Hand-over from this week's visit to a maker of small machined parts.

They tend lathes and pack boxes by hand and can't fill the night shift. They want a six-axis collaborative robot arm that works beside people without a fence. We expect to sell 1,500 a year.

**Work**
- Payload 5 kg, gripper included, with its centre up to 80 mm in front of the tool face.
- Reach 886.5 mm, from the shoulder axis to the centre of the last joint.
- Every axis turns at least 150° either way. The three nearest the base reach 130°/s, the three at the wrist 160°/s.
- Two people move it between machines: 27 kg at most.

**What it meets**
- Pedestals: four M8 threads on a 148 mm circle and two 6 mm pins, 146 mm apart on a line 10 mm off centre, on the side away from the cable.
- Grippers: ISO 9409-1-50-4-M6, with an eight-pin M8 plug. They take 12 or 24 V at up to 0.7 A.
- Our control box: 48 V and CAN on four wires, limited to 40 A for 2 s behind a 25 A slow fuse. Typical consumption is 200 W.

**Surroundings and safety**
- Coolant mist and dust: IP54. No cables outside the arm, since they snag.
- It must notice contact with a person and stop. ISO 10218-1 applies.
- If power fails with the arm at rest and stretched out, the loaded tool may sink 30 mm at most. Staff must still be able to free a joint by hand.
- Our service people must be able to change any joint on site with hand tools.

**Money**
Factory cost should stay below 7,000 dollars, without the control box. They compared us with two cheaper offers, so this one matters.

**Design reasoning**

**1. What 5 kg does at full stretch**

I divide the reach into 408 mm of upper arm, 376 mm of forearm and 102.5 mm of wrist, 886.5 mm in all. The tool face stands another 94 mm to the side. With the gripper turned outward, the load's centre is 784 + √(102.5² + 174²) = 986 mm from the shoulder.

- Shoulder: the payload gives 5 × 9.81 × 0.986 = 48 N m. The links, estimated at 9.1, 3.7, 1.4, 1.4 and 0.5 kg, add about 69. Total: 117 N m.
- Elbow: about 51 N m.
- First wrist axis: 5 × 9.81 × 0.202 = 9.9 N m, about 11 with its own links.

**2. Two joint sizes, three of each**

One size throughout would be simplest. But a large joint weighs about 4.6 kg against 1.4, and three of them at the wrist add 3 × 3.2 × 9.81 × 0.8 = 75 N m. The shoulder would then carry 192 N m, more than its gear's 133. Six tailored joints would be lightest, but need six sets of casting and moulding tools at 1,500 a year. The cost aim decides for two sets, each used 4,500 times. The price is an elbow that uses 51 of its 133 N m.

**3. Torque within a 118 mm barrel**

Direct drive fails: an 85 x 23 mm motor gives 2.4 N m at its peak, and the shoulder needs 117 / 2.4 = 49 times that. A strain wave gear gets there in one stage, and its crossed roller bearing takes the tilting load.

| | Large | Small |
|---|---|---|
| Ratio | 121 | 101 |
| Average / peak torque | 133 / 207 N m | 13.5 / 34 N m |
| Load | 117 N m | 11 N m |
| Motor need at 70% efficiency | 1.4 of 2.4 N m | 0.16 of 0.42 N m |
| Joint speed | 150°/s | 180°/s |
| Motor speed | 3,025 of 3,100 rpm | 3,030 of 3,800 rpm |

The reducers are 110 and 70 mm across, so the barrels become 118 and 76 mm. One ring encoder on the output knows the angle at power-up; another on the motor positions the joint.

**4. Stopping a rotor at 3,000 rpm**

A spring pushes a pin between the six arms of a star on the rotor. A star fixed to the shaft would take the rotor's whole energy in one blow: the magnet ring alone holds ½ × 0.191 × 0.0283² × 317² = 7.7 J. So the star sits between two friction linings and slips. With 112 N of spring, friction 0.4 and a mean radius of 18.6 mm, the torque is 2 × 0.4 × 112 × 0.0186 = 1.67 N m. Holding the load needs 117 / 121 = 0.97.

With four arms the rotor could turn 90° before the pin catches, and the loaded tool would sink about 36 mm, against the 30 allowed. Six arms leave 60°, or 60 / 121 = 0.50° at the joint.

**5. Wires through turning joints**

Slip rings would allow endless turning, which nobody asked for, and six of them work against the cost aim. Instead, four wires twist inside a steel tube that turns with the output. In the large joint the tube is 138 mm long with an 8 mm bore, and a PTFE liner keeps the wires off the steel. Rubber guards at both ends keep the twist inside.

The 48 V wires are 2.5 mm² on 41 A terminals as far as the elbow, because the box can deliver 40 A. A 10 A fuse there allows 0.75 mm² in the wrist.

**6. Joints that come apart without outside flanges**

Screws outside the barrel would need a flange of at least 118 + 2 × 7 = 132 mm, with heads that catch sleeves. So at every joint output, hexagon screws stand in the neighbouring piece. Their heads pass keyholes in the output flange, a short twist seats them, and a thin spanner tightens them through a 4 mm gap (3 mm in the wrist). Twelve M4 at 5 kN on a 50 mm radius hold 12 × 5,000 × 0.1 × 0.05 = 300 N m, against 207. Ten M3 at 2 kN hold 62, against 34.

The upper arm's two collars take eight M4 cap screws each, which hold 200 N m. With the upper arm upright, the base joint can twist them with nearly its 207 N m peak, so that grip is to be tested. Each collar also needs four more screws: the ports already have twelve threads, and twelve screws hold 300 N m. The forearm's two couplings have ten M3 each and hold 62 N m of twist. The payload brings 5 × 9.81 × 0.277 = 14, but with a blocked tool the base joint can bring more than they hold, so the contact stop must act first. If it fails, the heads can slip back to the keyholes' wide ends and the forearm drops, so snap-in plugs that bear 207 N m must fill those ends once the screws are tight. This need is still missed: the plugs must enter through the 3 mm gap and lock in a rim 7 mm thick, and their shape has to be worked out.

**7. Links sized by their ends**

- Upper tube: 87 mm across, 6 mm wall. At 207 N m the plain tube sees 7 MPa. The wall is there for the screws and pin in its end faces.
- Forearm tube: 75 mm across, bonded onto a spigot at each end.
- Elbow bend: a hollow casting with a 5 mm wall. Its mouths are narrower than the room inside, so no steel core could be drawn out.

**8. Closed against mist, open to heat**

A fan would break the seal. The power transistors instead press through a gap pad onto an aluminium bridge, which leads their heat to the rear carrier and housing. O-rings close the fixed faces and foam the caps. At each turning gap a silicone band presses a sliding ring against the flange's lip.

**Making**

- Housings: A380 die castings, then bored in one chucking so that gear and motor share an axis. Cored walls have at least 1° of draft, and machined faces 0.5 mm of stock.
- Caps: injection-moulded PC-ABS.
- Elbow bend: A356, gravity die-cast over a sand core. At 1,500 a year it needs only a simple die.
- Base, collars, forearm ends, tool ring, flanges, carriers, hubs, seam rings and link tubes: turned aluminium, most then drilled or milled. Heat bridges: milled from bar.
- Rotor shafts and wire tubes: 42CrMo4, with hardened seal tracks and ground seats.
- Stars and clutch washers: laser-cut spring steel. Cable holders: laser-cut aluminium.
- Bands and wire guards: compression moulded. Cap gaskets: die-cut foam.
- Circuit boards: FR4, with four layers, or six in the small joints.
- Bought: reducers, motors, bearings, solenoids, encoder rings, seals, connectors, labels and fasteners.

**Assembly**

1. Bond the stator into its housing and lay in the front carrier.
2. Build the rotor aside and test its clutch for 1.55 to 1.85 N m (large) or 0.28 to 0.34 (small).
3. Insert the rotor, shim its wave washer and screw on the rear carrier.
4. Fit the reducer, output flange and wire tube from the front.
5. From behind, fit the brake solenoid, motor encoder, heat bridge, board and output encoder, in this order. Set each encoder ring with a 0.4 mm foil, so that no stack of parts decides its gap.
6. Bond the links, with pins to clock them.
7. Couple the arm upward from the base, feeding the wires through at each joint.
8. Set the zeros with a gauge, stretch on the bands, plug in the boards, close the caps and label them.

For service, the cap opens the board. With the cable holder, both encoders and the board off, the rear carrier comes out backward with the solenoid. The star and its clutch follow once the rear bearing is pulled off the shaft.

**Check against the brief**

- Payload: met on gear ratings, 117 of 133 N m at the shoulder and 11 of 13.5 at the wrist. The link masses are estimates. Motor heating at full stretch and the tilting load on the roller bearings are to be tested.
- Reach: met, 886.5 mm.
- Mass: met by estimate, 24 of 27 kg.
- Speed: met by gearing, 150 and 180°/s against 130 and 160. At 150°/s the large motor has only 2% of speed in hand, so test it under load.
- Travel: met by the joints, 175° either way against 150°. The wires then twist by 175° within 138 mm, or 110 mm in the small joints. How long they last isn't shown, and needs a life test before release. There are no hard stops, so a control fault could overtwist the wires. Stops, or a travel limit that no single fault disables, are still to be worked out. Near full fold the wrist meets the upper arm, and pointing down the arm can meet the pedestal; the controller must prevent both.
- Pedestal and tool face: met, with four holes on a 148 mm circle, two 6 mm pin holes 146 mm apart and 10 mm off centre, and four M6 on a 50 mm circle. The M6 threads have 9 mm of full depth.
- Tool supply: met by rating, 0.8 A at 12 or 24 V against 0.7 A.
- Control box: met, with terminals for 41 A and a connector for 40 A.
- 200 W typical: to be tested.
- IP54: to be tested.
- No outside cables: met.
- Contact and ISO 10218-1: not yet met. Contact is sensed from motor current alone. The stop is still to be tested, and the safety assessment to be done. ISO 10218-1 lets no single fault disable this stop, so each drive board needs a second, independent channel that senses contact and cuts the motor by itself. Its sensor and circuit are still to be worked out.
- Sinking at power loss: met by estimate, with about 24 mm at the worst rotor positions. Shoulder, elbow and wrist turn freely for 8.5 + 5 + 2.1 = 15.6 mm. The moving load then makes the clutches slip: 13 mm with four arms, so an estimated 13 × 4 / 6 = 8.7 mm with six, at 70% gear efficiency.
- Power loss in motion: missed. Six arms leave the pin less time to drop in: at 3,025 rpm the 35° of free gap pass it in 1.9 ms. To sink 1 mm in that time, the large pin of 12.7 g needs 0.0127 × 2 × 0.001 / 0.0019² = 7 N of spring. That spring, and a solenoid that lifts it with a short 48 V pulse, are still to be worked out. That the pins then catch at full speed and lift again, and that the star's arms bear the blow, is to be tested.
- Freeing by hand: possible, but missed for someone pinned. The cap must come off to reach the pin's knob. Someone pinned can't wait for that, so each cap needs a sealed opening over the knob. How fingers grip the knob there is still to be worked out: it is 6 mm across and lies 12 mm under the cap's face in the large joints, 4 and 7 mm in the small. A label on each cap says to hold the arm up first, as it drops once the pin is drawn.
- Joint change on site: possible with spanner and keys, plus the zero gauge. No connectors sit at the couplings, so wires must be drawn through; the time is to be tested.
- Cost: not costed, so 7,000 dollars isn't shown to be enough. All parts and the assembly must be priced at 1,500 a year before release. Two repeated joint sizes, cast housings and twisting wires serve it.

Two more risks remain. A power-loss stop at full stretch puts an estimated 205 N m on the shoulder's gear, and somewhat more with the gripper turned outward, so it may pass the gear's 207 N m peak. That peak is for everyday starts and stops. Strain wave gears bear more in a rare emergency stop, and the gear's maker must confirm that higher limit before release. In the elbow casting, the large flange may freeze too evenly to feed well, so the first castings must be sectioned.

**What can still drop or trap someone**

The model that follows doesn't yet have the stronger pin springs and solenoid pulses, the keyhole plugs, extra collar screws, travel limits, second stop channels and cap openings. All of them hold up its release.

design.py (build123d, millimetres) builds the pieces and their assembly, and ends with product, the parts list, where each made piece names the folder of its shop programs. Part 1 of 3:

FILE: design.py
"""Six-axis collaborative arm: 5 kg payload, 886.5 mm reach, three large and three small joint modules."""

import functools
import math
from collections import defaultdict
from types import SimpleNamespace

from build123d import *


# ---------------------------------------------------------------- skeleton
SHOULDER_HEIGHT = 122
UPPER_ARM = 408
FOREARM = 376
FOREARM_OFFSET = 121.5
TRAVEL = 175  # each axis, either way from the upright arm
POSE = {"base": 0, "shoulder": 43.5, "elbow": 98, "wrist 1": -34.5, "wrist 2": 25, "wrist 3": 55}

# ---------------------------------------------------------------- sizes common to all modules
SLANT = 15  # of the seam between housing and cap
DIE_DRAFT = math.tan(math.radians(1.5))
RIB_DRAFT = math.tan(math.radians(1.3))
CAP_DRAFT = math.tan(math.radians(1))
STOCK = 0.5  # on the die casting's machined faces
PLAY = 0.02  # a pilot's radius is this much under its turned bore's
COUPLING_PLAY = 0.06  # and this much under a coupling's milled recess, H9/d9
CLOSE = 0.004  # reducer and front carrier in their common bore, H6/js5; with its seats the wave generator stands 0.02 off the gear at most
BOND = 0.025  # gap for retaining compound
PRESS = 0.005  # on a bearing journal's radius
DRIVE_FIT = 0.02  # on the radius of steel that is pressed into aluminium
SEAT = 0.01  # on a bonded bearing seat's radius
LEAD_IN = 0.4
GASKET, GASKET_SET, GASKET_WIDTH = 3, 2.1, 3.2  # closed-cell foam
NOTCH_WIDTH, LOCATOR, LOCATOR_DROP, LOCATOR_DEPTH = 5.6, 3, 3, 7  # the radial screw that clocks a coupling
LOCATOR_BOSS_R, LOCATOR_BOSS = 12, 1.5  # the swelling round that screw on a side port
ZERO_NOTCH, ZERO_ANGLE = 2, 90  # under the band; a gauge keyed into it and into the coupling's notch masters the joint
BAND_SET = 0.3  # the band is this much wider than its room
CAP_RIB_PITCH, CAP_GROOVES, CAP_GROOVE, CAP_PANEL, CAP_EYE_R = 5.5, 17, (2.4, 0.9), (25, 80), 6
CAP_CROWN_R, CAP_CROWN, CAP_CROWN_EDGE, CAP_NOTCH = 33, 2.2, 1.2, 7
CAP_FACET_FROM, CAP_FACET_ANGLE = 27, 30
STAR_ARMS = 6
STANDOFF, HOLDER_POST, STUD, CAP_POST, BOARD = 15, 10, 6, 30, 1.6
BOARD_SCREW, BRIDGE_SCREW, BOARD_DOWEL = 6, 25, (3, 28)  # lengths, and the two dowels that keep the readers in place
DOWEL_SEAT = 2.98  # in the rear carrier, reamed under size so that the warm aluminium still grips the dowels
DOWEL_HOLE, DOWEL_SLOT = 3.1, (4, 3.2)  # in the board: one drilled to 0.05, the other routed to 0.1 and pointing at it
READER, READER_GAP, CODE_RING = (5, 5, 0.9), 0.4, 1.5
RING_TRAVEL = 0.8  # each ring's hub slides this far either way to set the gap; the parts between ring and reader stray 0.7 at most
POLE, TRACKS = 1.28, 3.6  # iC-MU: pole width on the master track, and the step from there to the nonius track
RING_SEAT, RING_SCREW, RING_SCREW_AT, HUB_FLAT = 1, (2.5, 4), 2.25, 0.2  # the encoder hubs' screws bear on flats
LINER_WALL, LINER_PLAY = 0.4, 0.05  # PTFE sleeve in the wire tube
TUBE_GROUND, TUBE_CONE = 0.04, 1.5  # off the wire tube's radius, which leaves h11 for its seal, and the lead-in for the seal's lip
CLUTCH_WASHER = 1
GAP_PAD, GAP_PAD_SET = 1, 0.8
GUARD_GRIP, GUARD_LENGTH, GUARD_WALL, GUARD_COLLAR, GUARD_PLAY, HOLDER = 2.5, 4.5, 1.5, 2, 0.05, 1.5
HUB_SCREW, HUB_SCREWS = 2.5, 4
# Latching sockets with their plugs: size, pitch, poles. No plug fits a socket of another kind.
CAN_PLUG, BRAKE_PLUG, SENSOR_PLUG = ((4.5, 6, 8), 2, 2), ((5.5, 7.5, 8), 2.5, 2), ((3.2, 4.5, 5), 1.25, 2)
TOOL_POWER_PLUG, TOOL_PLUG = ((5.4, 8, 10), 3.5, 2), ((4.3, 10, 3), 1, 8)
SOLENOID_LENGTH, SOLENOID_PITCH, MOTOR_PLUG_HEIGHT, LEAD_NOTCH = 11.5, 1, 10, 11
KNOB, KNOB_LIFT = 2, 11  # the brake pin's release knob, and how far it stands over the board with the brake set
LABEL = (20, 24, 0.2)  # on each cap: "Hold the arm up before you draw the brake pin"
SIGNAL_WIRE, COIL_WIRE, THIN_WIRE = 1.1, 0.9, 0.7
WASHER, WASHER_SET = 0.5, 0.4  # seals under the cap screws and the tool connector
O_RING, O_RING_GROOVE, INLET_O_RING, TOOL_O_RING = 1, (1.5, 0.8), 23, 55

PITCH = {2.5: 0.45, 3: 0.5, 4: 0.7, 6: 1, 8: 1.25}
CLEARANCE = {2.5: 2.9, 3: 3.4, 4: 4.5}
COUNTERBORE = {2.5: 4.8, 3: 6, 4: 7.5}
CAP_HEAD = {2.5: (4.5, 2), 3: (5.5, 2.5), 4: (7, 3)}  # ISO 4762: head, key
HEX_HEAD = {2.5: (5, 1.7), 3: (5.5, 2), 4: (7, 2.8)}  # ISO 4017: across flats, height
HEX_WASHER = {3: (6, 0.5), 4: (8, 0.8)}  # ISO 10673 type S, captive
SUNK_HEAD, SUNK_BELOW = 2.24, 0.1  # ISO 10642 head in diameters, and how far it lies under the face


def module(**sizes):
    """A joint module's sizes. Z runs along its axis toward the output, X along the side port; *_r are radii."""
    m = SimpleNamespace(**sizes)
    m.face = m.seam + m.recess
    m.floor = m.port_rim - m.recess
    m.rim_back = m.face - m.rim_thickness
    m.ring_from = m.nose - 1.5
    m.spline_back = m.gear_face - m.spline_width
    m.gear_back = m.gear_face - m.gear_length
    m.race_front = m.spline_back - 1
    m.cam_front = m.gear_face - 0.3
    m.cam_back = m.cam_front - m.cam_length
    m.key_at = m.cam_front - m.cam_length / 2
    m.shaft_front = m.gear_face + 2.7
    m.hub_back = m.gear_face + 3.5
    m.shoulder = m.gear_back - m.front_plate
    m.web_back = m.shoulder - m.web
    m.stack_back = m.stack_front - m.stack
    m.star_front = m.collar_face - m.lining
    m.star_back = m.star_front - m.star
    m.washer_front = m.star_back - m.lining
    m.spring_front = m.washer_front - CLUTCH_WASHER
    m.clip_back = m.spring_front - m.spring_height - m.star_clip[1]
    m.shroud_front = m.collar_face + 0.5
    m.star_seat_r = m.star_clip[0] / 2
    m.rear_bearing = m.bearing_front - m.bearing[2]
    m.seat_floor = m.rear_bearing - m.wave - m.shim[2]
    m.board_under = m.carrier_back - STANDOFF
    m.board_top = m.board_under - BOARD
    m.holder = m.board_top - HOLDER_POST
    m.cap_boss = m.carrier_back - CAP_POST
    m.motor_ring = m.board_under + READER[2] + READER_GAP
    m.shaft_back = m.motor_ring + RING_TRAVEL
    m.output_ring = m.board_top - READER[2] - READER_GAP
    m.reader_r = round(4 * (m.pole_pairs * POLE / math.pi - TRACKS / 2)) / 4  # midway between the tracks, on the board's grid
    m.stub_r = m.tube_bearing[0] / 2
    m.motor_hub = SimpleNamespace(bore_r=m.bearing[0] / 2 - 1.5, length=9, flat=7.8, screw_angles=(0,))
    m.output_hub = SimpleNamespace(bore_r=m.stub_r, length=6, flat=4, screw_angles=(0, 90))
    m.tube_back = m.output_ring - CODE_RING - m.output_hub.flat
    m.tube_front = m.face + GUARD_GRIP
    m.liner_back = m.holder + GUARD_COLLAR - GUARD_GRIP + RING_TRAVEL
    m.seal_back = m.shaft_front - m.tube_seal[2] - 0.3
    m.fet_angles = [m.stage + (k - 2.5) * m.fet_step for k in range(6)]
    m.bridge_angles = (m.stage - m.bridge_span, m.stage + m.bridge_span)
    m.motor_plug = ((m.lead + 4, 3 * m.lead_pitch + 1, MOTOR_PLUG_HEIGHT), m.lead_pitch, 3)
    m.output_angles = [360 * k / m.output_pairs + side * m.output_spread + 180 / m.output_pairs
                       for k in range(m.output_pairs) for side in (-1, 1)]
    return m


LARGE = module(
    name="Large", screw=4,
    # skin
    barrel_r=59, port_r=58, port_rim=68.5, front=61, nose=67, seam=72, blend=1.5, step_apex=27, step_end=59.5,
    rim=-46.3, skirt=1.8, bead_r=61.3, bead_width=8.5, cap_face=-75, cap_r=57.9, cap_edge=5.5, cap_wall=2.6,
    post_r=48, post_angles=(45, 135, 225, 315), post_stud=8,
    # coupling
    recess=6.5, pilot_r=55.5, land_r=56.5, rim_thickness=7.5, neck_r=44.5, bolt_r=50, bolt_length=16, keyhole=8.5, twist=9,
    bolt_angles=(33, 54, 75, 105, 126, 147, 213, 234, 255, 285, 306, 327),  # none near 0 or 180, where a side port's floor is thin
    rib=2, rib_rings=(16, 44), window=(-30, 9, 16), face_o_ring=87,
    # reducer with its crossed roller bearing
    ratio=121, rated=133, peak=207, speed=150, gear_face=66, gear_length=34, gear_r=55, pitch_r=31.75, spline_r=42.5, spline_width=10,
    relief_r=32.7, brim=3.3, race_r=44.5, roller=3, gear_bolt_r=51, gear_bolts=12, gear_screw=35, o_rings=(92, 67),
    output_r=38.5, output_pairs=8, output_spread=11.25, output_screw=25, cam_r=11, cam_length=14, key=(4, 10, 2.5), cam_clip=(22, 1.2, 21),
    # motor, shaft and carriers
    front_plate=5, web=6, stator_r=42.5, stack=23, stack_front=20, winding=5.5, stator_rim=2.2, gap_r=31.5, rotor_r=25.5, collar_r=27,
    sleeve_bore_r=41.5, sleeve_r=44.5, sleeve_end=-26.5, shell_r=54.3, bearing=(25, 37, 7), bearing_front=-23, seal=(25, 33, 4),
    wave_strip=0.5, wave=0.7, wave_free=1.45, shim=(26, 37, 1.1),
    carrier_r=53, carrier_back=-33.5, carrier_bolt_r=48, carrier_angles=(30, 120, 210, 300), carrier_screw=16,
    # brake and its clutch
    collar_face=-13.5, lining=0.8, star=1.5, star_r=34, star_hub_r=22, star_arm=(12, 3.5, 4), star_clip=(30, 1.5, 28.6),
    washer_r=24, washer_flat=13.5, spring=(46.5, 30.5, 0.55), spring_height=0.85, spring_free=1.4,
    pin_at=(31.5, 90), pin=8, tail=3, stroke=4, solenoid=20, solenoid_thread=12, shroud=(37.6, 38.8),
    # encoders and wire tube
    pole_pairs=64, code_r=28, reader_angles=(0, 90), tube_r=6, tube_bore_r=4, tube_bearing=(10, 19, 5), tube_seal=(12, 16, 3),
    hub_r=17, hub=4, hub_bolt_r=12.5, hub_screw=8, setting_angle=238,
    # board with its power stage and heat bridge
    board_screw=3, mount_r=33.5, standoff_angles=(42, 305), dowel_angles=(122, 288),
    stage=180, fet=(6, 5, 1), fet_step=12, bridge=9, bridge_span=44,
    # wires, terminals and sockets
    way_r=50.3, way=(45.5, 22), wire=2.6, lanes=((0.4, 1.3), (-1.4, 0.6)), lead=2, lead_pitch=5.5, leg=1.6, motor_plug_r=41, sensor_plug_r=47.5,
    terminal=(12.5, 15.3, 21.5), terminal_pitch=7.62, terminal_entry=7, terminal_leg=2.3, terminals=((35.5, 0), (41, 270)), outlet=(46, 247),
    can_sockets=((46, -24), (34, 66)), brake_socket_r=46,
)
SMALL = module(
    name="Small", screw=3,
    # skin
    barrel_r=38, port_r=37.5, port_rim=48.5, front=44, nose=50, seam=54, blend=2.5, step_apex=24, step_end=41,
    rim=-32.8, skirt=1.3, bead_r=39.8, bead_width=6.5, cap_face=-61, cap_r=37.3, cap_edge=3, cap_wall=2,
    post_r=28.5, post_angles=(60, 180, 300), post_stud=6,
    # coupling
    recess=6, pilot_r=35.5, land_r=36.2, rim_thickness=7, neck_r=26.5, bolt_r=31, bolt_length=12, keyhole=6.8, twist=11,
    bolt_angles=(30, 60, 90, 120, 150, 210, 240, 270, 300, 330),
    rib=1.6, rib_rings=(11, 26), window=(-20, 6.5, 13), face_o_ring=51,
    # reducer with its crossed roller bearing
    ratio=101, rated=13.5, peak=34, speed=180, gear_face=49, gear_length=23.5, gear_r=35, pitch_r=17.8, spline_r=25, spline_width=6,
    relief_r=18.2, brim=2.4, race_r=26.5, roller=2.2, gear_bolt_r=32, gear_bolts=8, gear_screw=25, o_rings=(55, 37),
    output_r=22, output_pairs=3, output_spread=12, output_screw=20, cam_r=7.5, cam_length=13, key=(3, 10, 1.8), cam_clip=(15, 1, 14.3),
    # motor, shaft and carriers
    front_plate=4, web=5, stator_r=25, stack=14, stack_front=12, winding=4, stator_rim=1.6, gap_r=17.5, rotor_r=13, collar_r=14.5,
    sleeve_bore_r=24.25, sleeve_r=27, sleeve_end=-18, shell_r=34.3, bearing=(17, 26, 5), bearing_front=-16, seal=(17, 23, 3),
    wave_strip=0.35, wave=0.5, wave_free=1.2, shim=(19, 26, 0.9),
    carrier_r=33, carrier_back=-24, carrier_bolt_r=29, carrier_angles=(40, 140, 220, 320), carrier_screw=12,
    # brake and its clutch
    collar_face=-9.5, lining=0.5, star=1, star_r=19.7, star_hub_r=14.5, star_arm=(6, 2.5, 2), star_clip=(20, 1.2, 19),
    washer_r=16, washer_flat=8.8, spring=(31.7, 20.4, 0.3), spring_height=0.55, spring_free=0.9,
    pin_at=(18, 90), pin=3, tail=2, stroke=3, solenoid=10, solenoid_thread=6, shroud=(21.1, 22.2),
    # encoders and wire tube
    pole_pairs=32, code_r=15, reader_angles=(0, 90), tube_r=4, tube_bore_r=2.5, tube_bearing=(7, 11, 3), tube_seal=(8, 12, 3),
    hub_r=12.5, hub=3, hub_bolt_r=8.7, hub_screw=6, setting_angle=145,
    # board with its power stage and heat bridge
    board_screw=2.5, mount_r=18.7, standoff_angles=(58, 121), dowel_angles=(167, 338),
    stage=240, fet=(3.3, 3.3, 1), fet_step=14.5, bridge=6, bridge_span=55,
    # wires, terminals and sockets
    way_r=31.5, way=(27.5, 16), wire=1.6, lanes=((0.4, 0.8), (-1, 0.6)), lead=1.4, lead_pitch=3.5, leg=1.2, motor_plug_r=24, sensor_plug_r=29,
    terminal=(7.6, 7, 9), terminal_pitch=3.5, terminal_entry=3, terminal_leg=1.2, terminals=((21.5, 0), (27, 28)), outlet=None,
    can_sockets=((27.5, -30), (28, 199)), brake_socket_r=27.5,
)

# ---------------------------------------------------------------- base, links and tool end
BASE_R, BASE_PLATE, BASE_NECK_R = 85, 20, 60
BASE_HEIGHT = SHOULDER_HEIGHT - LARGE.seam
BASE_ROOM_R, BASE_FLOOR = 42, 6
BASE_BOLT_R, BASE_BOLT, BASE_BOLT_SINK = 74, 9, (14, 8)
BASE_BOLT_ANGLES = (45, 135, 225, 315)
BASE_DOWEL, BASE_DOWELS = 6, ((10, 73), (10, -73))  # H7
BOSS_WIDTH, BOSS_HEIGHT, BOSS_BLEND = 38, 42, 11
INLET_HEIGHT, INLET_BORE, INLET_FLANGE, INLET_SUNK, INLET_CORNER = 23, 20, 31, 2, 3.5
INLET_SCREW, INLET_SCREW_SPAN, INLET_SCREW_DEPTH = 3, 23, 7

UPPER_TUBE_R, UPPER_TUBE_WALL = 43.5, 6
FOREARM_WALL, FOREARM_SEAT_R = 6, 33
TUBE_GLUE = 0.15  # epoxy gap at the tubes' ends
# Spring pins clock each end on its tube while the epoxy cures, and bite through the anodising to bond it to earth
LINK_PIN, FOREARM_PIN_AT, FOREARM_PIN_ANGLES = (3, 10), 3.8, (0, 180)
TUBE_SCREW, TUBE_SCREW_SUNK, TUBE_SCREW_ANGLES = (2.5, 12), 3, (45, 135, 225, 315)  # draw the upper tube square onto its collars
TUBE_BOLT_R = 40.2
COLLAR_HEIGHT, COLLAR_BAND, COLLAR_WAIST, COLLAR_LIP_R = 36.5, 10, (50, 27), 45.8
COLLAR_SEAT, COLLAR_BORE_R, COLLAR_SCREW_SEAT = 10, 36, 12.5
COLLAR_ANGLES = [angle for k, angle in enumerate(LARGE.bolt_angles) if k % 3 != 1]
SPIGOT_LENGTH, SPIGOT_BORE_R, END_BORE_R, END_GROOVE = 25, 28, 22, 4  # forearm ends

BEND_REACH, BEND_AXIS = 68.5, FOREARM_OFFSET - LARGE.seam
BEND_ROWS = (((58, 0), (-58, 0)), ((58, 3), (-55, 25)), ((58.5, 6), (-43, 49.5)), ((60, 9), (-20, 69)),
             ((62.5, 11), (10, 81)), ((65.5, 12), (40, 86)), ((BEND_REACH, 12), (BEND_REACH, 87)))  # (x, z) at throat and back
BEND_WALL, BEND_MOUTHS, BEND_FLANGES, BEND_FILLET = 5, (42, 24), (20, 16), 2

TOOL_FACE, TOOL_SPLIT, TOOL_PILOT_R, TOOL_PILOT_END = 94, 63.5, 35, 66
TOOL_SPIGOT_R, TOOL_SPIGOT, TOOL_RECESS_R, TOOL_DEPTH = 31.5, 7, 15.75, 6  # ISO 9409-1-50-4-M6
TOOL_BOLT_R, TOOL_THREAD, TOOL_DOWEL, TOOL_BOLT_ANGLES = 25, 6, 6, (45, 135, 225, 315)
TOOL_THREAD_DEPTH = 11  # to the tap's tip, which leaves 9 of full thread
TOOL_RING_BORE_R, TOOL_SCREW, TOOL_SCREW_ANGLES, TOOL_SCREW_DEPTH = 23.5, 2.5, tuple(range(15, 360, 30)), 7
TOOL_ROOM_R, TOOL_LEDGE, TOOL_RELIEF = 27, 80, (19, 83)
TOOL_BOARD_R, TOOL_BOARD_BOLT_R, TOOL_BOARD_ANGLES, TOOL_BOARD_DEPTH = 26, 22.5, (75, 180, 285), 5.5
TOOL_PORT, TOOL_PORT_THREAD, TOOL_PORT_PITCH, TOOL_PORT_SEAT, TOOL_PORT_REACH = TOOL_FACE - 22, 8, 1, (11, 37), 50
TOOL_SOCKET_R, TOOL_SOCKETS, TOOL_PLUG_AT = 15, (130, 290), 9  # angles of the power and the CAN socket

UP = (Align.CENTER, Align.CENTER, Align.MIN)
DOWN = (Align.CENTER, Align.CENTER, Align.MAX)
FLIP = Rot(180, 0, 0)
ALONG_X = Rot(0, 90, 0)


# ---------------------------------------------------------------- sketches and features that many pieces use
def frame(origin, x, z):
    return Location(Plane(origin, x_dir=x, z_dir=z))


def polar(radius, angle):
    return radius * math.cos(math.radians(angle)), radius * math.sin(math.radians(angle))


def spot(radius, angle, z, back=False):
    """A place round the axis, X outward; Z looks forward, or backward."""
    return Rot(0, 0, angle) * Pos(radius, 0, z) * (FLIP if back else Location())


def circle_of(radius, angles, z, back=False):
    return [spot(radius, angle, z, back) for angle in angles]


def spread(count):
    return [(k + 0.5) * 360 / count for k in range(count)]


def port_of(m):
    """Where the output that couples to a housing's side port stands; X points to the locating screw."""
    return frame((m.port_rim + m.seam, 0, 0), (0, 0, -1), (-1, 0, 0))


def locator_of(m):
    return Pos(m.pilot_r - COUPLING_PLAY, 0, m.seam + LOCATOR_DROP) * ALONG_X


BASE_SOCKET = frame((0, 0, SHOULDER_HEIGHT), (-1, 0, 0), (0, 0, -1))
BEND_SOCKETS = (Pos(0, 0, -LARGE.seam), frame((BEND_REACH + SMALL.seam, 0, BEND_AXIS), (0, 0, 1), (-1, 0, 0)))
INLET = frame((-BASE_R + INLET_SUNK, 0, INLET_HEIGHT), (0, 1, 0), (-1, 0, 0))


def slanted(z):
    return Plane(Pos(0, 0, z) * Rot(0, SLANT, 0))


def section(*corners):
    """Half section of a round piece from its corners (r, z); a third number chamfers that corner."""
    with BuildSketch(Plane.XZ) as half:
        with BuildLine():
            Polyline(*[corner[:2] for corner in corners], close=True)
        make_face()
        for r, z, size in (corner for corner in corners if len(corner) == 3):
            chamfer(half.vertices().sort_by_distance((r, z, 0))[0], size)
    return half.sketch


def ring_section(inner, outer, z0, z1):
    return section((inner, z0), (outer, z0), (outer, z1), (inner, z1))


def slanted_disc(radius, z):
    """The barrel's cut on the slant of the cap seam."""
    with BuildSketch(slanted(z)) as disc:
        Ellipse(radius / math.cos(math.radians(SLANT)), radius)
    return disc.sketch


def drilled(places, d, depth):
    with Locations(*places):
        Cylinder(d / 2, depth, align=DOWN, mode=Mode.SUBTRACT)


def core_depth(d, depth):
    return depth + 2 * PITCH[d]


def tapped(places, d, depth):
    drilled(places, d, depth)
    drilled(places, d - PITCH[d], core_depth(d, depth))


def countersunk(places, d, depth):
    with Locations(*places):
        CounterSinkHole(CLEARANCE[d] / 2, SUNK_HEAD * d / 2 + SUNK_BELOW, depth, counter_sink_angle=90)


def groove_radius(bore):
    return (bore + O_RING_GROOVE[0]) / 2 - 0.1


def o_ring_groove(bore, face):
    """In a face whose place looks out of the metal; it squeezes the ring by a fifth."""
    (width, depth), r = O_RING_GROOVE, groove_radius(bore)
    with BuildPart(mode=Mode.PRIVATE) as groove:
        revolve(ring_section(r - width / 2, r + width / 2, -depth, 0), Axis.Z)
    add(face * groove.part, mode=Mode.SUBTRACT)


def in_groove(face):
    return face * Pos(0, 0, -O_RING_GROOVE[1] / 2)


def locator_notch(m, outer_r):
    """Open to the rim, and round about the locating screw's head."""
    with BuildPart() as opening:
        with BuildSketch(Plane(locator_of(m)).offset(-1)):
            with Locations((NOTCH_WIDTH / 2, 0)):
                SlotOverall(2 * NOTCH_WIDTH, NOTCH_WIDTH)
        extrude(amount=outer_r - m.pilot_r + 3)
    return opening.part


def coupling_socket(m, place, outer_r):
    """Recess for an output's pilot, with the threads of the coupling screws and the notch for the locating screw."""
    with BuildPart(mode=Mode.PRIVATE) as recess:
        revolve(section((0, m.seam - 1), (m.pilot_r + LEAD_IN + 1, m.seam - 1), (m.pilot_r, m.seam + LEAD_IN), (m.pilot_r, m.face), (0, m.face)), Axis.Z)
        add(locator_notch(m, outer_r))
    add(place * recess.part, mode=Mode.SUBTRACT)
    tapped([place * hole for hole in circle_of(m.bolt_r, m.bolt_angles, m.face, back=True)], m.screw, socket_thread(m))


def socket_thread(m):
    """Three pitches past the screw's tip; in the housings all these holes are blind."""
    return m.bolt_length - m.rim_thickness - HEX_WASHER[m.screw][1] + 3 * PITCH[m.screw]


def coupling_rim(m):
    """Corners of the keyhole rim, from its face round to the neck that leaves room for the spanner.

    The seam ring seals on the back of its unbroken lip, so the socket's notch lies outside the seal and ends at the clamped, greased face.
    """
    pilot_r = m.pilot_r - COUPLING_PLAY
    return ((pilot_r, m.face, LEAD_IN), (pilot_r, m.seam - 0.2), (m.port_r, m.seam - 0.2), (m.port_r, m.rim_back))


def keyholes(m):
    """The screw heads pass the wide ends; a twist brings them over the slots. One radial thread takes the locating screw."""
    with BuildSketch(Plane.XY.offset(m.face), mode=Mode.PRIVATE) as slots:
        for angle in m.bolt_angles:
            with BuildLine(mode=Mode.PRIVATE):
                path = CenterArc((0, 0), m.bolt_r, angle, m.twist)
            SlotArc(path, CLEARANCE[m.screw])
            with Locations(polar(m.bolt_r, angle + m.twist)):
                Circle(m.keyhole / 2)
    extrude(slots.sketch, m.rim_thickness, dir=(0, 0, -1), mode=Mode.SUBTRACT)
    tapped([locator_of(m)], LOCATOR, LOCATOR_DEPTH)


# ---------------------------------------------------------------- housing
def step_outline(m, y, back):
    """Side view of the part of the barrel that lies a step lower, toward the output."""
    width, end, apex = m.barrel_r + 3, m.step_end + 2.5 - back, m.step_apex + 0.8 - back
    sag = apex - (end - apex) / 3
    with BuildSketch(Plane.XZ.offset(y)) as outline:
        with BuildLine():
            Bezier((-width, end), (-width / 4, sag), (width / 4, sag), (width, end))
            Polyline((width, end), (width, m.seam), (-width, m.seam), (-width, end))
        make_face()
    return outline.sketch


def housing_skin(m):
    """The T as the two die halves form it."""
    with BuildPart() as step:
        loft([step_outline(m, side * (m.barrel_r + 1), 0.8 * abs(side)) for side in (-1, 0, 1)], ruled=True)
        Cylinder(m.port_r, 3 * m.seam, rotation=(0, 0, 180), mode=Mode.SUBTRACT)
    with BuildPart() as skin:
        with Locations((0, 0, m.nose + STOCK)):
            Cylinder(m.barrel_r, m.nose - m.cap_face, align=DOWN, rotation=(0, 0, 180))
        with Locations(ALONG_X):
            Cylinder(m.port_r, m.port_rim + STOCK, align=UP)
        fillet([e for e in skin.edges() if e.geom_type not in (GeomType.LINE, GeomType.CIRCLE)], m.blend)
        add(step.part, mode=Mode.SUBTRACT)
        split(bisect_by=slanted(m.rim))
        with Locations(Pos(m.port_rim + STOCK, 0, LOCATOR_BOSS_R - LOCATOR_BOSS - m.port_r) * ALONG_X):
            Cylinder(LOCATOR_BOSS_R, m.port_rim / 2, align=DOWN)
    return skin.part


def front_room(m):
    """Cored room for reducer and stator, with stock for boring, the tapping holes in the web, and hollows in the carrier's bosses."""
    top, ledge, end = m.nose + STOCK, m.shoulder + STOCK, m.sleeve_end - STOCK
    wide, narrow = m.gear_r - STOCK, m.stator_r - STOCK
    hollow, pin_r = 5.2 * m.screw, (m.screw - PITCH[m.screw]) / 2 - 0.03
    with BuildPart() as room:
        revolve(section((0, top), (wide, top), (wide - (top - ledge) * DIE_DRAFT, ledge), (narrow, ledge),
                        (narrow - (ledge - end) * DIE_DRAFT, end), (0, end)), Axis.Z)
        with Locations(*circle_of(m.gear_bolt_r, spread(m.gear_bolts), ledge)):
            Cone(pin_r, pin_r + (ledge - m.web_back) * CAP_DRAFT, ledge - m.web_back, align=DOWN)
        with Locations(*circle_of(m.carrier_bolt_r, m.carrier_angles, ledge, back=True)):
            Cone(0.75 * m.screw, 0.75 * m.screw - hollow * DIE_DRAFT, hollow, align=UP)
    return room.part


def blade(thickness, top, bottom, start, draft):
    """Section across a radial rib that is thinnest at top; it stands at radius start."""
    root = thickness / 2 + abs(top - bottom) * draft
    with BuildSketch(Plane.YZ.offset(start)) as rib:
        with BuildLine():
            Polyline((-thickness / 2, top), (thickness / 2, top), (root, bottom), (-root, bottom), close=True)
        make_face()
    return rib.sketch


def rear_room(m):
    """Cored room behind the web: a ring round the motor sleeve, less the carrier's bosses and their ribs."""
    end, deep = m.sleeve_end - STOCK, m.web_back - m.sleeve_end + STOCK
    with BuildPart() as boss:
        with Locations((m.carrier_bolt_r, 0, end)):
            Cone(m.screw, m.screw + deep * DIE_DRAFT, deep, align=UP)
        extrude(blade(m.rib, end + 3, m.web_back, m.carrier_bolt_r, DIE_DRAFT), m.barrel_r - m.carrier_bolt_r, dir=(1, 0, 0))
    with BuildPart() as room:
        revolve(section((0, end), (m.sleeve_r, end), (m.sleeve_r + deep * DIE_DRAFT, m.web_back, 0.6), (m.shell_r, m.web_back, 0.6),
                        (m.shell_r + (m.web_back - m.cap_face) * DIE_DRAFT, m.cap_face), (0, m.cap_face)), Axis.Z)
        with Locations(*circle_of(0, m.carrier_angles, 0)):
            add(boss.part, mode=Mode.SUBTRACT)
    return room.part


def port_room(m):
    """Cored side port: pockets between two rings, ribs and the screw bosses, and the window for the wires. The outer ring takes the seal."""
    top, face, bottom = m.seam - STOCK, m.face - STOCK, m.port_rim + m.seam
    deep, wall_r, rim_r = bottom - face, m.pilot_r - 1.2, m.pilot_r - STOCK
    with BuildPart() as rib:
        extrude(blade(m.rib, face, bottom, m.rib_rings[0], RIB_DRAFT), m.port_r - m.rib_rings[0], dir=(1, 0, 0))
    with BuildPart() as boss:
        extrude(blade(2 * m.screw, face, bottom, m.rib_rings[1], RIB_DRAFT), m.port_r - m.rib_rings[1], dir=(1, 0, 0))
    with BuildPart() as pockets:
        revolve(section((0, top), (rim_r + 0.2, top), (rim_r - 0.3, face), (wall_r, face), (wall_r - deep * RIB_DRAFT, bottom), (0, bottom)), Axis.Z)
        for r in m.rib_rings:
            tip, root = m.rib / 2, m.rib / 2 + deep * RIB_DRAFT
            revolve(section((r - tip, face), (r + tip, face), (r + root, bottom), (r - root, bottom)), Axis.Z, mode=Mode.SUBTRACT)
        with Locations(*circle_of(0, [a for a in (*m.bolt_angles, 180) if 40 < a < 320], 0)):
            add(rib.part, mode=Mode.SUBTRACT)
        with Locations(*circle_of(0, m.bolt_angles, 0)):
            add(boss.part, mode=Mode.SUBTRACT)
    low, high, width = m.window
    with BuildPart() as window:
        with BuildSketch(Plane.YZ.offset(m.floor + STOCK)):
            with Locations((0, (low + high) / 2)):
                SlotOverall(high - low, width, rotation=90)
        extrude(amount=m.sleeve_r - m.floor, taper=3)
        with Locations((0, 0, m.web_back)):
            Cone(m.shell_r + (m.web_back - m.cap_face) * DIE_DRAFT, m.shell_r, m.web_back - m.cap_face, align=DOWN, mode=Mode.SUBTRACT)
    with BuildPart() as room:
        add(port_of(m) * pockets.part)
        Cylinder(m.barrel_r, 3 * m.seam, rotation=(0, 0, 180), mode=Mode.SUBTRACT)
        add(window.part)
    return room.part


def housing_section(m):
    """What the lathe leaves, in one chucking: the band's land, the reducer's bore, the stator's seat, the rear carrier's pilot."""
    seat_r = m.stator_r + BOND
    return section((m.sleeve_bore_r, m.sleeve_end - 1), (m.sleeve_bore_r, m.stack_back), (seat_r, m.stack_back), (seat_r, m.shoulder, LEAD_IN),
                   (m.gear_r, m.shoulder), (m.gear_r, m.nose, 0.3), (m.land_r, m.nose, 0.3), (m.land_r, m.front),
                   (m.barrel_r, m.front), (m.barrel_r, m.sleeve_end - 1))


def housing(m):
    with BuildPart() as chips:
        revolve(ring_section(0, m.barrel_r, m.sleeve_end - 1, m.seam), Axis.Z)
        revolve(housing_section(m), Axis.Z, mode=Mode.SUBTRACT)
    with BuildPart() as body:
        add(housing_skin(m))
        for room in (front_room, rear_room, port_room):
            add(room(m), mode=Mode.SUBTRACT)
        add(chips.part, mode=Mode.SUBTRACT)
        drilled([Pos(0, 0, m.sleeve_end)], 2 * m.carrier_r, 2 * STOCK)
        split(bisect_by=Plane.YZ.offset(m.port_rim), keep=Keep.BOTTOM)
        coupling_socket(m, port_of(m), m.port_r)
        with Locations(spot(m.gear_r, ZERO_ANGLE, m.nose)):
            Box(2 * NOTCH_WIDTH, NOTCH_WIDTH, ZERO_NOTCH, align=DOWN, mode=Mode.SUBTRACT)
        drilled(circle_of(m.gear_bolt_r, spread(m.gear_bolts), m.shoulder), m.screw, m.web + 1)
        tapped(circle_of(m.carrier_bolt_r, m.carrier_angles, m.sleeve_end, back=True), m.screw, carrier_thread(m))
    return body.part


def carrier_thread(m):
    return m.carrier_screw - (m.sleeve_end - m.carrier_back) + 1.2


# ---------------------------------------------------------------- cap and seam pieces
def cap_dome(m, inset):
    """The cap's drafted, round-edged body, inset by a wall or not; the small one has a raised crown and a facet on each side."""
    r, height, top = m.cap_r - inset, -m.cap_face, m.cap_face + inset
    with BuildPart() as dome:
        with Locations((0, 0, top + (CAP_CROWN if m is SMALL else 0))):
            Cone(r, r + height * CAP_DRAFT, height, align=UP)
        fillet(dome.edges().sort_by(Axis.Z)[0], m.cap_edge - inset)
        if m is SMALL:
            with Locations((0, 0, top)):
                Cone(CAP_CROWN_R - inset, CAP_CROWN_R - inset + 0.5, CAP_CROWN, align=UP)
            fillet(dome.edges().sort_by(Axis.Z)[0], CAP_CROWN_EDGE - inset / 4)
            for side in (-1, 1):
                split(bisect_by=Plane(Pos(0, side * CAP_FACET_FROM, m.cap_face) * Rot(side * CAP_FACET_ANGLE, 0, 0)).offset(inset))
    return dome.part


def crown_notches(m, inset):
    """Each screw's recess opens to the crown's edge."""
    width = CAP_NOTCH + 2 * inset
    with BuildPart() as notches:
        with BuildSketch(Plane.XY.offset(m.cap_face + CAP_CROWN + inset)):
            with Locations(*circle_of(m.post_r + width / 2, m.post_angles, 0)):
                SlotOverall(2 * width, width)
        extrude(amount=-CAP_CROWN - 1, taper=-5)
    return notches.part


def cap_grooves(m):
    width, depth = CAP_GROOVE
    with BuildPart() as grooves:
        with BuildSketch(Plane.XZ):
            with Locations((0, m.cap_face)), GridLocations(CAP_RIB_PITCH, 0, CAP_GROOVES, 1):
                Trapezoid(width + 0.3, 2 * depth, 80)
        extrude(amount=m.barrel_r, both=True)
        with Locations((0, 0, m.cap_face)):
            Box(*CAP_PANEL, 4 * depth, mode=Mode.SUBTRACT)
        with Locations(*circle_of(m.post_r, m.post_angles, m.cap_face)):
            Cone(CAP_EYE_R - 0.2, CAP_EYE_R + 0.2, 4 * depth, mode=Mode.SUBTRACT)
    return grooves.part


def cap_outside(m):
    lip, seat = m.rim + m.skirt, m.cap_boss - m.cap_wall
    with BuildPart() as outside:
        add(cap_dome(m, 0))
        split(bisect_by=slanted(lip - 1), keep=Keep.BOTTOM)
        loft([slanted_disc(m.bead_r, lip), slanted_disc(m.bead_r - 0.15, lip - 0.6 * m.bead_width),
              slanted_disc(m.cap_r - 0.5, lip - m.bead_width - 0.7)], ruled=True)
        if m is LARGE:
            add(cap_grooves(m), mode=Mode.SUBTRACT)
        else:
            add(crown_notches(m, 0), mode=Mode.SUBTRACT)
        with Locations(*circle_of(m.post_r, m.post_angles, seat, back=True)):
            Cone(COUNTERBORE[m.screw] / 2, COUNTERBORE[m.screw] / 2 + 0.3, 10, align=UP, mode=Mode.SUBTRACT)
        drilled(circle_of(m.post_r, m.post_angles, seat, back=True), CLEARANCE[m.screw], m.cap_wall)
    return outside.part


def cap_room(m):
    boss_r = COUNTERBORE[m.screw] / 2 + 1.5
    with BuildPart() as room:
        add(cap_dome(m, m.cap_wall))
        split(bisect_by=slanted(m.rim), keep=Keep.BOTTOM)
        loft([slanted_disc(m.barrel_r + 0.2, m.rim - GASKET_SET), slanted_disc(m.barrel_r + 0.3, m.rim + m.skirt + 1)], ruled=True)
        with Locations(*circle_of(m.post_r, m.post_angles, m.cap_boss, back=True)):
            Cone(boss_r, boss_r + 0.3, 10, align=UP, mode=Mode.SUBTRACT)
        if m is SMALL:
            add(crown_notches(m, m.cap_wall), mode=Mode.SUBTRACT)
    return room.part


def cap(m):
    with BuildPart() as shell:
        add(cap_outside(m))
        add(cap_room(m), mode=Mode.SUBTRACT)
    return shell.part


def gasket(m):
    with BuildPart() as flat:
        with BuildSketch():
            for r, mode in ((m.barrel_r, Mode.ADD), (m.barrel_r - GASKET_WIDTH, Mode.SUBTRACT)):
                Ellipse(r / math.cos(math.radians(SLANT)), r, mode=mode)
        extrude(amount=GASKET)
    return flat.part


def revolved(half):
    with BuildPart() as piece:
        revolve(half, Axis.Z)
    return piece.part


def seam_ring_section(m):
    """Covers the spanner gap; with the band off, it slides back over the land."""
    z0, z1 = m.ring_from, m.rim_back
    return section((m.land_r + 0.1, z0), (m.port_r, z0), (m.port_r, z1, 0.2), (m.land_r + 0.1, z1))


def band_section(m):
    """Moulded 1% under size, it seals on the land and presses the seam ring against the keyhole rim's lip; both faces of the ring are greased."""
    return ring_section(0.99 * m.land_r, m.port_r, m.front, m.ring_from + BAND_SET)


# ---------------------------------------------------------------- made pieces inside a module
def flange_section(m):
    """Its recess is wider than the flexspline's teeth, so it bears on the circular spline alone."""
    bore_r, lip = m.tube_r + 2, m.gear_face - 2
    return section((bore_r, m.hub_back), (bore_r, m.face - m.hub, 0.3), (m.hub_r, m.face - m.hub), (m.hub_r, m.face, 0.3), *coupling_rim(m),
                   (m.neck_r, m.rim_back), (m.neck_r, lip, 0.3), (m.spline_r, lip, 0.3), (m.spline_r, m.gear_face),
                   (m.relief_r, m.gear_face, 0.2), (m.relief_r, m.hub_back))


def output_seat(m):
    return m.face - m.screw - 0.5


def output_flange(m):
    with BuildPart() as flange:
        revolve(flange_section(m), Axis.Z)
        keyholes(m)
        o_ring_groove(m.face_o_ring, Pos(0, 0, m.face))
        drilled(circle_of(m.output_r, m.output_angles, m.face), CLEARANCE[m.screw], m.face - m.gear_face)
        drilled(circle_of(m.output_r, m.output_angles, m.face), COUNTERBORE[m.screw], m.face - output_seat(m))
        drilled(circle_of(m.hub_bolt_r, spread(HUB_SCREWS), m.face), HUB_SCREW, m.face - m.hub_back)
    return flange.part


def hub_section(m):
    bore_r, sleeve_r = m.stub_r, m.tube_r + 1.8
    return section((bore_r, m.hub_back, 0.3), (sleeve_r, m.hub_back, 0.3), (sleeve_r, m.face - m.hub), (m.hub_r - PLAY, m.face - m.hub, LEAD_IN),
                   (m.hub_r - PLAY, m.face), (bore_r, m.face))


def tube_hub(m):
    with BuildPart() as hub:
        revolve(hub_section(m), Axis.Z)
        countersunk(circle_of(m.hub_bolt_r, spread(HUB_SCREWS), m.face), HUB_SCREW, m.hub)
    return hub.part


def tube_seats(m):
    """Ground in one set-up (radius, from, to): the seat in the hub, the body with the seal's track, the journal."""
    shoulder = m.shaft_back + m.tube_bearing[2] + 1
    return ((m.stub_r + DRIVE_FIT, m.hub_back, m.tube_front), (m.tube_r - TUBE_GROUND, shoulder + TUBE_CONE, m.hub_back),
            (m.stub_r - CLOSE, m.tube_back, shoulder))


def tube_section(m, stock=0):
    (seat_r, _, _), (body_r, cone, _), (journal_r, _, shoulder) = tube_seats(m)
    seat_r, body_r, journal_r = seat_r + stock, body_r + stock, journal_r + stock
    return section((m.tube_bore_r, m.tube_front, 0.2), (seat_r, m.tube_front, 0.3), (seat_r, m.hub_back), (body_r, m.hub_back),
                   (body_r, cone), (journal_r, shoulder), (journal_r, m.tube_back, 0.3), (m.tube_bore_r, m.tube_back, 0.2))


def wire_tube(m):
    """Turns with the output, keeps the wires off the fast shaft and carries the output encoder's hub."""
    with BuildPart() as tube:
        revolve(tube_section(m), Axis.Z)
        with Locations(*circle_of(m.stub_r - HUB_FLAT, [-angle for angle in m.output_hub.screw_angles], m.tube_back)):
            Box(1, m.stub_r, m.output_hub.flat, align=(Align.MIN, Align.CENTER, Align.MIN), mode=Mode.SUBTRACT)
    return tube.part


def encoder_hub_section(hub):
    """The ring is bonded on its spigot, with the magnetised face on Z = 0. The hub has no stop: it slides until the reader's gap is right."""
    seat_r, body_r = hub.bore_r + RING_SEAT - SEAT, hub.bore_r + RING_SCREW[1]
    return section((hub.bore_r, 0, 0.3), (seat_r, 0, 0.3), (seat_r, CODE_RING), (body_r, CODE_RING), (body_r, hub.length), (hub.bore_r, hub.length))


def ring_screws(hub, sunk=0):
    return [place * ALONG_X for place in circle_of(hub.bore_r + RING_SCREW[1] - sunk, hub.screw_angles, hub.length - RING_SCREW_AT)]


def encoder_hub(hub):
    with BuildPart() as sleeve:
        revolve(encoder_hub_section(hub), Axis.Z)
        drilled(ring_screws(hub), RING_SCREW[0], RING_SCREW[1] + 1)
    return sleeve.part


def lane(m, power, side):
    """A wire's place across the wire tube."""
    x, y = m.lanes[0 if power else 1]
    return x, -side * y


def guard_room(m):
    """The socket that is stretched over the tube, and one opening that fits round the four wires, so that they can't turn in it."""
    (power_x, power_y), (signal_x, signal_y) = m.lanes
    with BuildPart() as room:
        Cylinder(m.stub_r - 0.2, GUARD_GRIP, align=UP)
        with BuildSketch():
            with Locations((power_x, 0)):
                SlotCenterToCenter(2 * power_y, m.wire + 2 * GUARD_PLAY, rotation=90)
            corner = SIGNAL_WIRE / 2 + GUARD_PLAY
            with Locations((power_x, 0)):
                RectangleRounded(power_x - signal_x + corner, 2 * (signal_y + corner), corner, align=(Align.MAX, Align.CENTER))
        extrude(amount=GUARD_LENGTH)
    return room.part


def wire_guard(m):
    """Keeps the wires' twist inside the lined tube. The holder squeezes the rear guard onto them; through the front one they slide."""
    r = m.stub_r + GUARD_WALL
    with BuildPart() as guard:
        revolve(section((0, 0), (r + 1, 0), (r + 1, GUARD_COLLAR), (r, GUARD_COLLAR), (r, GUARD_LENGTH, 0.5), (0, GUARD_LENGTH)), Axis.Z)
        add(guard_room(m), mode=Mode.SUBTRACT)
    return guard.part


def holder_outline(m):
    """Stands over the board on two posts, and squeezes the rear wire guard."""
    eye_r = m.stub_r + GUARD_WALL - 0.2
    with BuildSketch() as outline:
        Circle(eye_r + 3)
        with Locations(*circle_of(m.mount_r / 2, m.standoff_angles, 0)):
            SlotCenterToCenter(m.mount_r, CLEARANCE[m.board_screw] + 2 * HOLDER + 0.2)
        Circle(eye_r, mode=Mode.SUBTRACT)
        with Locations(*circle_of(m.mount_r, m.standoff_angles, 0)):
            Circle(CLEARANCE[m.board_screw] / 2, mode=Mode.SUBTRACT)
    return outline.sketch


def cable_holder(m):
    with BuildPart() as holder:
        extrude(holder_outline(m), HOLDER)
    return holder.part


def bridge_outline(m):
    with BuildSketch() as outline:
        with BuildLine(mode=Mode.PRIVATE):
            path = CenterArc((0, 0), m.mount_r, -m.bridge_span, 2 * m.bridge_span)
        SlotArc(path, m.bridge)
    return outline.sketch


def bridge_deck(m):
    return STANDOFF - m.fet[2] - GAP_PAD_SET


def bridge_bosses(m):
    """Their radius, and the places of their tops."""
    return m.board_screw + 0.25, circle_of(m.mount_r, (-m.bridge_span, m.bridge_span), STANDOFF)


def heat_bridge(m):
    """Carries the board on two bosses, and leads the transistors' heat through the gap pad into the rear carrier."""
    boss_r, tops = bridge_bosses(m)
    with BuildPart() as bridge:
        extrude(bridge_outline(m), bridge_deck(m), dir=(0, 0, 1))
        with Locations(*tops):
            Cylinder(boss_r, STANDOFF, align=DOWN)
        drilled(tops, CLEARANCE[m.board_screw], STANDOFF)
    return bridge.part


def front_carrier_section(m):
    bore, outer, width = m.bearing
    step = m.shoulder + width
    stop = step + m.seal[2] + 0.5
    return section((outer / 2 + SEAT, m.shoulder, LEAD_IN), (m.gear_r - CLOSE, m.shoulder, 0.6), (m.gear_r - CLOSE, m.gear_back, 0.3), (outer / 2 + 2.5, m.gear_back),
                   (outer / 2 + 2.5, stop + 1.2, 0.6), (bore / 2 + 1, stop + 1.2), (bore / 2 + 1, stop), (m.seal[1] / 2, stop),
                   (m.seal[1] / 2, step, 0.3), (outer / 2 + SEAT, step))


def front_carrier(m):
    with BuildPart() as carrier:
        revolve(front_carrier_section(m), Axis.Z)
        drilled(circle_of(m.gear_bolt_r, spread(m.gear_bolts), m.gear_back), CLEARANCE[m.screw], m.front_plate)
        o_ring_groove(m.face_o_ring, Pos(0, 0, m.shoulder) * FLIP)
    return carrier.part


def rear_carrier_section(m):
    """Its shroud stands between the brake star and the motor's leads."""
    bore_r, seat_r, floor = m.bearing[0] / 2 + 1, m.bearing[1] / 2 + SEAT, m.seat_floor
    pilot_r, (inner, outer) = m.sleeve_bore_r - SEAT, m.shroud
    return section((seat_r, m.bearing_front, LEAD_IN), (inner, m.bearing_front), (inner, m.shroud_front), (outer, m.shroud_front, 0.3), (outer, m.bearing_front),
                   (pilot_r, m.bearing_front, LEAD_IN), (pilot_r, m.sleeve_end), (m.carrier_r, m.sleeve_end, 0.3),
                   (m.carrier_r, m.carrier_back, 0.3), (bore_r, m.carrier_back), (bore_r, floor), (seat_r, floor))


def notch(start, width, angle=0, corner=3.5):
    """Open to the rim, so that wires are laid in with their plugs on."""
    with BuildSketch() as opening:
        with Locations(spot(start, angle, 0)):
            RectangleRounded(20, width, corner, align=(Align.MIN, Align.CENTER))
    return opening.sketch

def lead_notch(m):
    return notch(m.shroud[1] + 0.1, LEAD_NOTCH, m.stage)


def solenoid_nose(m):
    return m.bearing_front - m.carrier_back


def rear_carrier(m):
    thick = m.bearing_front - m.carrier_back
    with BuildPart() as carrier:
        revolve(rear_carrier_section(m), Axis.Z)
        for opening in (notch(*m.way), lead_notch(m)):
            extrude(opening, m.carrier_back, mode=Mode.SUBTRACT)
        drilled(circle_of(m.carrier_bolt_r, m.carrier_angles, m.bearing_front), CLEARANCE[m.screw], thick)
        drilled(circle_of(m.post_r, m.post_angles, m.bearing_front), m.screw, thick)
        drilled(circle_of(m.mount_r, m.standoff_angles + m.bridge_angles, m.bearing_front), m.board_screw, thick)
        drilled(circle_of(m.mount_r, m.dowel_angles, m.bearing_front), DOWEL_SEAT, thick)
        drilled([spot(*m.pin_at, m.bearing_front)], m.solenoid_thread, thick)
    return carrier.part


def shaft_seats(m):
    """Ground seats (radius, from, to): wave generator, front bearing with the seal's track, rear bearing, encoder hub."""
    journal_r, code_seat = m.bearing[0] / 2 + PRESS, m.motor_ring + m.motor_hub.length + RING_TRAVEL
    return ((m.cam_r - CLOSE / 2, m.cam_back, m.shaft_front), (journal_r, m.shoulder, m.cam_back), (journal_r, code_seat, m.bearing_front),
            (m.motor_hub.bore_r - SEAT, m.shaft_back, code_seat))


def shaft_section(m, stock=0):
    (cam_r, _, _), (journal_r, _, _), _, (code_r, _, code_seat) = shaft_seats(m)
    cam_r, journal_r, code_r = cam_r + stock, journal_r + stock, code_r + stock
    bore_r, seat_r, magnets = m.tube_r + 0.5, m.rotor_r - 0.015, m.stack_back - 2
    abutment_r, seat_front = m.bearing[0] / 2 + 1.5, m.stack_front + 2
    seal_r, guide_r, guide_front = m.tube_seal[1] / 2, m.tube_bearing[1] / 2 + SEAT, m.shaft_back + m.tube_bearing[2]
    return section((bore_r, m.seal_back), (seal_r, m.seal_back), (seal_r, m.shaft_front, 0.3),
                   (cam_r, m.shaft_front, 0.3 + stock), (cam_r, m.cam_back), (journal_r, m.cam_back, 0.5 + stock),
                   (journal_r, m.shoulder), (abutment_r, m.shoulder, 0.3), (abutment_r, seat_front), (seat_r, seat_front, 0.5), (seat_r, magnets),
                   (m.collar_r, magnets, 0.3), (m.collar_r, m.collar_face, 0.3), (m.star_seat_r, m.collar_face),
                   (m.star_seat_r, m.bearing_front, 0.3), (journal_r, m.bearing_front), (journal_r, code_seat, 0.3 + stock),
                   (code_r, code_seat), (code_r, m.shaft_back, 0.3 + stock), (guide_r, m.shaft_back, 0.3), (guide_r, guide_front), (bore_r, guide_front))


def shaft_grooves(m):
    """DIN 471 grooves (seat radius, root radius, from, to) before the wave generator and behind the brake's spring."""
    (cam, cam_t, cam_root), (star, star_t, star_root) = m.cam_clip, m.star_clip
    return ((cam / 2, cam_root / 2, m.cam_front, m.cam_front + cam_t + 0.1), (star / 2, star_root / 2, m.clip_back, m.clip_back + star_t + 0.1))


def key_place(m):
    return Pos(m.cam_r - m.key[2], 0, m.key_at) * ALONG_X


def flat_end(m):
    return m.washer_front + m.lining


def rotor_shaft(m):
    with BuildPart() as shaft:
        revolve(shaft_section(m), Axis.Z)
        for seat_r, root_r, z0, z1 in shaft_grooves(m):
            revolve(ring_section(root_r, seat_r + 1, z0, z1), Axis.Z, mode=Mode.SUBTRACT)
        with BuildSketch(Plane(key_place(m))):
            SlotOverall(m.key[1], m.key[0])
        extrude(amount=m.key[0], mode=Mode.SUBTRACT)
        with Locations((m.washer_flat, 0, flat_end(m))):
            Box(3, 2 * m.star_seat_r, flat_end(m) - m.bearing_front, align=(Align.MIN, Align.CENTER, Align.MAX), mode=Mode.SUBTRACT)
        with Locations((m.motor_hub.bore_r - HUB_FLAT, 0, m.shaft_back)):
            Box(1, m.motor_hub.bore_r, m.motor_hub.flat, align=(Align.MIN, Align.CENTER, Align.MIN), mode=Mode.SUBTRACT)
    return shaft.part


def star_outline(m):
    """A light spring steel star between two linings, which the disc spring presses through a washer that the flat drives.

    
    The clutch never brakes together with the motor. Stretched out with 5 kg, the shoulder's gear then bears 205 N m at most, at 70% efficiency.
    The star's own 0.4 J (large) is taken by the spring of its tapered arm and of the pin."""
    (root, tip, blend), start = m.star_arm, m.star_hub_r - 2
    with BuildSketch() as outline:
        Circle(m.star_hub_r)
        with PolarLocations(0, STAR_ARMS, m.pin_at[1] + 180 / STAR_ARMS):
            Polygon((start, -root / 2), (m.star_r, -tip / 2), (m.star_r, tip / 2), (start, root / 2), align=None)
        fillet([v for v in outline.vertices() if abs(v.Y) > 1 and Vector(v).length < m.star_r], blend)
        fillet([v for v in outline.vertices() if Vector(v).length > m.star_r], 0.6)
        Circle(m.star_seat_r + 0.15, mode=Mode.SUBTRACT)
    return outline.sketch


def washer_outline(m):
    with BuildSketch() as outline:
        Circle(m.washer_r)
        with BuildSketch(mode=Mode.SUBTRACT):
            Circle(m.star_seat_r + 0.15)
            with Locations((m.washer_flat + 0.15, 0)):
                Rectangle(5, 2 * m.star_seat_r, align=(Align.MIN, Align.CENTER), mode=Mode.SUBTRACT)
    return outline.sketch


def clutch_washer(m):
    with BuildPart() as washer:
        extrude(washer_outline(m), CLUTCH_WASHER)
    return washer.part


def brake_star(m):
    with BuildPart() as star:
        extrude(star_outline(m), m.star)
    return star.part


def board_outline(m):
    """As seen from the cap. The notches pass the side port's wires, the motor's leads and the cap's posts, which don't touch the board."""
    post_r = m.screw + 0.7
    with BuildSketch() as outline:
        Circle(m.carrier_r)
        add(notch(*m.way), mode=Mode.SUBTRACT)
        add(notch(m.carrier_r - m.lead, m.motor_plug[0][1], -m.stage, 2), mode=Mode.SUBTRACT)
        for angle in m.post_angles:
            add(notch(m.post_r - post_r, 2 * post_r, -angle), mode=Mode.SUBTRACT)
        Circle(m.tube_r + 1, mode=Mode.SUBTRACT)
    return outline.sketch


BOARD_HOLE = {2.5: 2.7, 3: 3.2}


def drive_board(m):
    """Its top side faces the cap."""
    top = lambda radius, *angles: circle_of(radius, [-angle for angle in angles], BOARD)
    rows = [((m.motor_plug_r, m.stage), m.lead_pitch, 3, m.leg), *((at, m.terminal_pitch, 2, m.terminal_leg) for at in m.terminals)]
    if m.outlet:
        rows.append((m.outlet, SMALL.terminal_pitch, 2, SMALL.terminal_leg))
    datum, slot = top(m.mount_r, *m.dowel_angles)
    with BuildPart() as board:
        extrude(board_outline(m), BOARD)
        drilled(top(m.mount_r, *m.standoff_angles, *m.bridge_angles), BOARD_HOLE[m.board_screw], BOARD)
        drilled([datum], DOWEL_HOLE, BOARD)
        with BuildSketch(Plane(slot.position, x_dir=slot.position - datum.position, z_dir=(0, 0, 1))):
            SlotOverall(*DOWEL_SLOT)
        extrude(amount=-BOARD, mode=Mode.SUBTRACT)
        drilled(top(*m.pin_at), 2 * m.tail + 0.6, BOARD)
        for at, pitch, poles, d in rows:
            drilled([top(*at)[0] * leg for leg in GridLocations(0, pitch, 1, poles).local_locations], d, BOARD)
    return board.part


# ---------------------------------------------------------------- the module's made pieces in their two sizes
def make_large_housing():
    return housing(LARGE)


def make_large_cap():
    return cap(LARGE)


def make_large_gasket():
    return gasket(LARGE)


def make_large_seam_ring():
    return revolved(seam_ring_section(LARGE))


def make_large_band():
    return revolved(band_section(LARGE))


def make_large_output_flange():
    return output_flange(LARGE)


def make_large_tube_hub():
    return tube_hub(LARGE)


def make_large_wire_tube():
    return wire_tube(LARGE)


def make_large_wire_guard():
    return wire_guard(LARGE)


def make_large_encoder_hub():
    return encoder_hub(LARGE.output_hub)


def make_large_motor_encoder_hub():
    return encoder_hub(LARGE.motor_hub)


def make_large_cable_holder():
    return cable_holder(LARGE)


def make_large_heat_bridge():
    return heat_bridge(LARGE)


def make_large_front_carrier():
    return front_carrier(LARGE)


def make_large_rear_carrier():
    return rear_carrier(LARGE)


def make_large_rotor_shaft():
    return rotor_shaft(LARGE)


def make_large_brake_star():
    return brake_star(LARGE)


def make_large_clutch_washer():
    return clutch_washer(LARGE)


def make_large_drive_board():
    return drive_board(LARGE)


def make_small_housing():
    return housing(SMALL)


def make_small_cap():
    return cap(SMALL)


def make_small_gasket():
    return gasket(SMALL)


def make_small_seam_ring():
    return revolved(seam_ring_section(SMALL))


def make_small_band():
    return revolved(band_section(SMALL))


def make_small_output_flange():
    return output_flange(SMALL)


def make_small_tube_hub():
    return tube_hub(SMALL)


def make_small_wire_tube():
    return wire_tube(SMALL)


def make_small_wire_guard():
    return wire_guard(SMALL)


def make_small_encoder_hub():
    return encoder_hub(SMALL.output_hub)


def make_small_motor_encoder_hub():
    return encoder_hub(SMALL.motor_hub)


def make_small_cable_holder():
    return cable_holder(SMALL)


def make_small_heat_bridge():
    return heat_bridge(SMALL)


def make_small_front_carrier():
    return front_carrier(SMALL)


def make_small_rear_carrier():
    return rear_carrier(SMALL)


def make_small_rotor_shaft():
    return rotor_shaft(SMALL)


def make_small_brake_star():
    return brake_star(SMALL)


def make_small_clutch_washer():
    return clutch_washer(SMALL)


def make_small_drive_board():
    return drive_board(SMALL)


# ---------------------------------------------------------------- base, links and tool end
def boss_outline():
    """Plan of the neck with the connector boss standing out of it."""
    with BuildSketch() as plan:
        Circle(BASE_NECK_R)
        Rectangle(BASE_R + 1, BOSS_WIDTH, align=(Align.MAX, Align.CENTER))
        fillet([v for v in plan.vertices() if -BASE_R < v.X < 0], BOSS_BLEND)
    return plan.sketch


def inlet_screws(z=0):
    return [Pos(0, 0, z) * place for place in GridLocations(INLET_SCREW_SPAN, INLET_SCREW_SPAN, 2, 2).local_locations]


def base_section():
    """As turned; above the boss the neck is a tenth under the milled one."""
    neck_r, pilot_r, face = BASE_NECK_R - 0.1, LARGE.pilot_r, BASE_HEIGHT - LARGE.recess
    return section((0, 0), (BASE_R, 0, 0.5), (BASE_R, BOSS_HEIGHT, 0.5), (neck_r, BOSS_HEIGHT), (neck_r, BASE_HEIGHT, 0.9), (pilot_r, BASE_HEIGHT, LEAD_IN),
                   (pilot_r, face), (BASE_ROOM_R, face), (BASE_ROOM_R, BASE_FLOOR), (0, BASE_FLOOR))
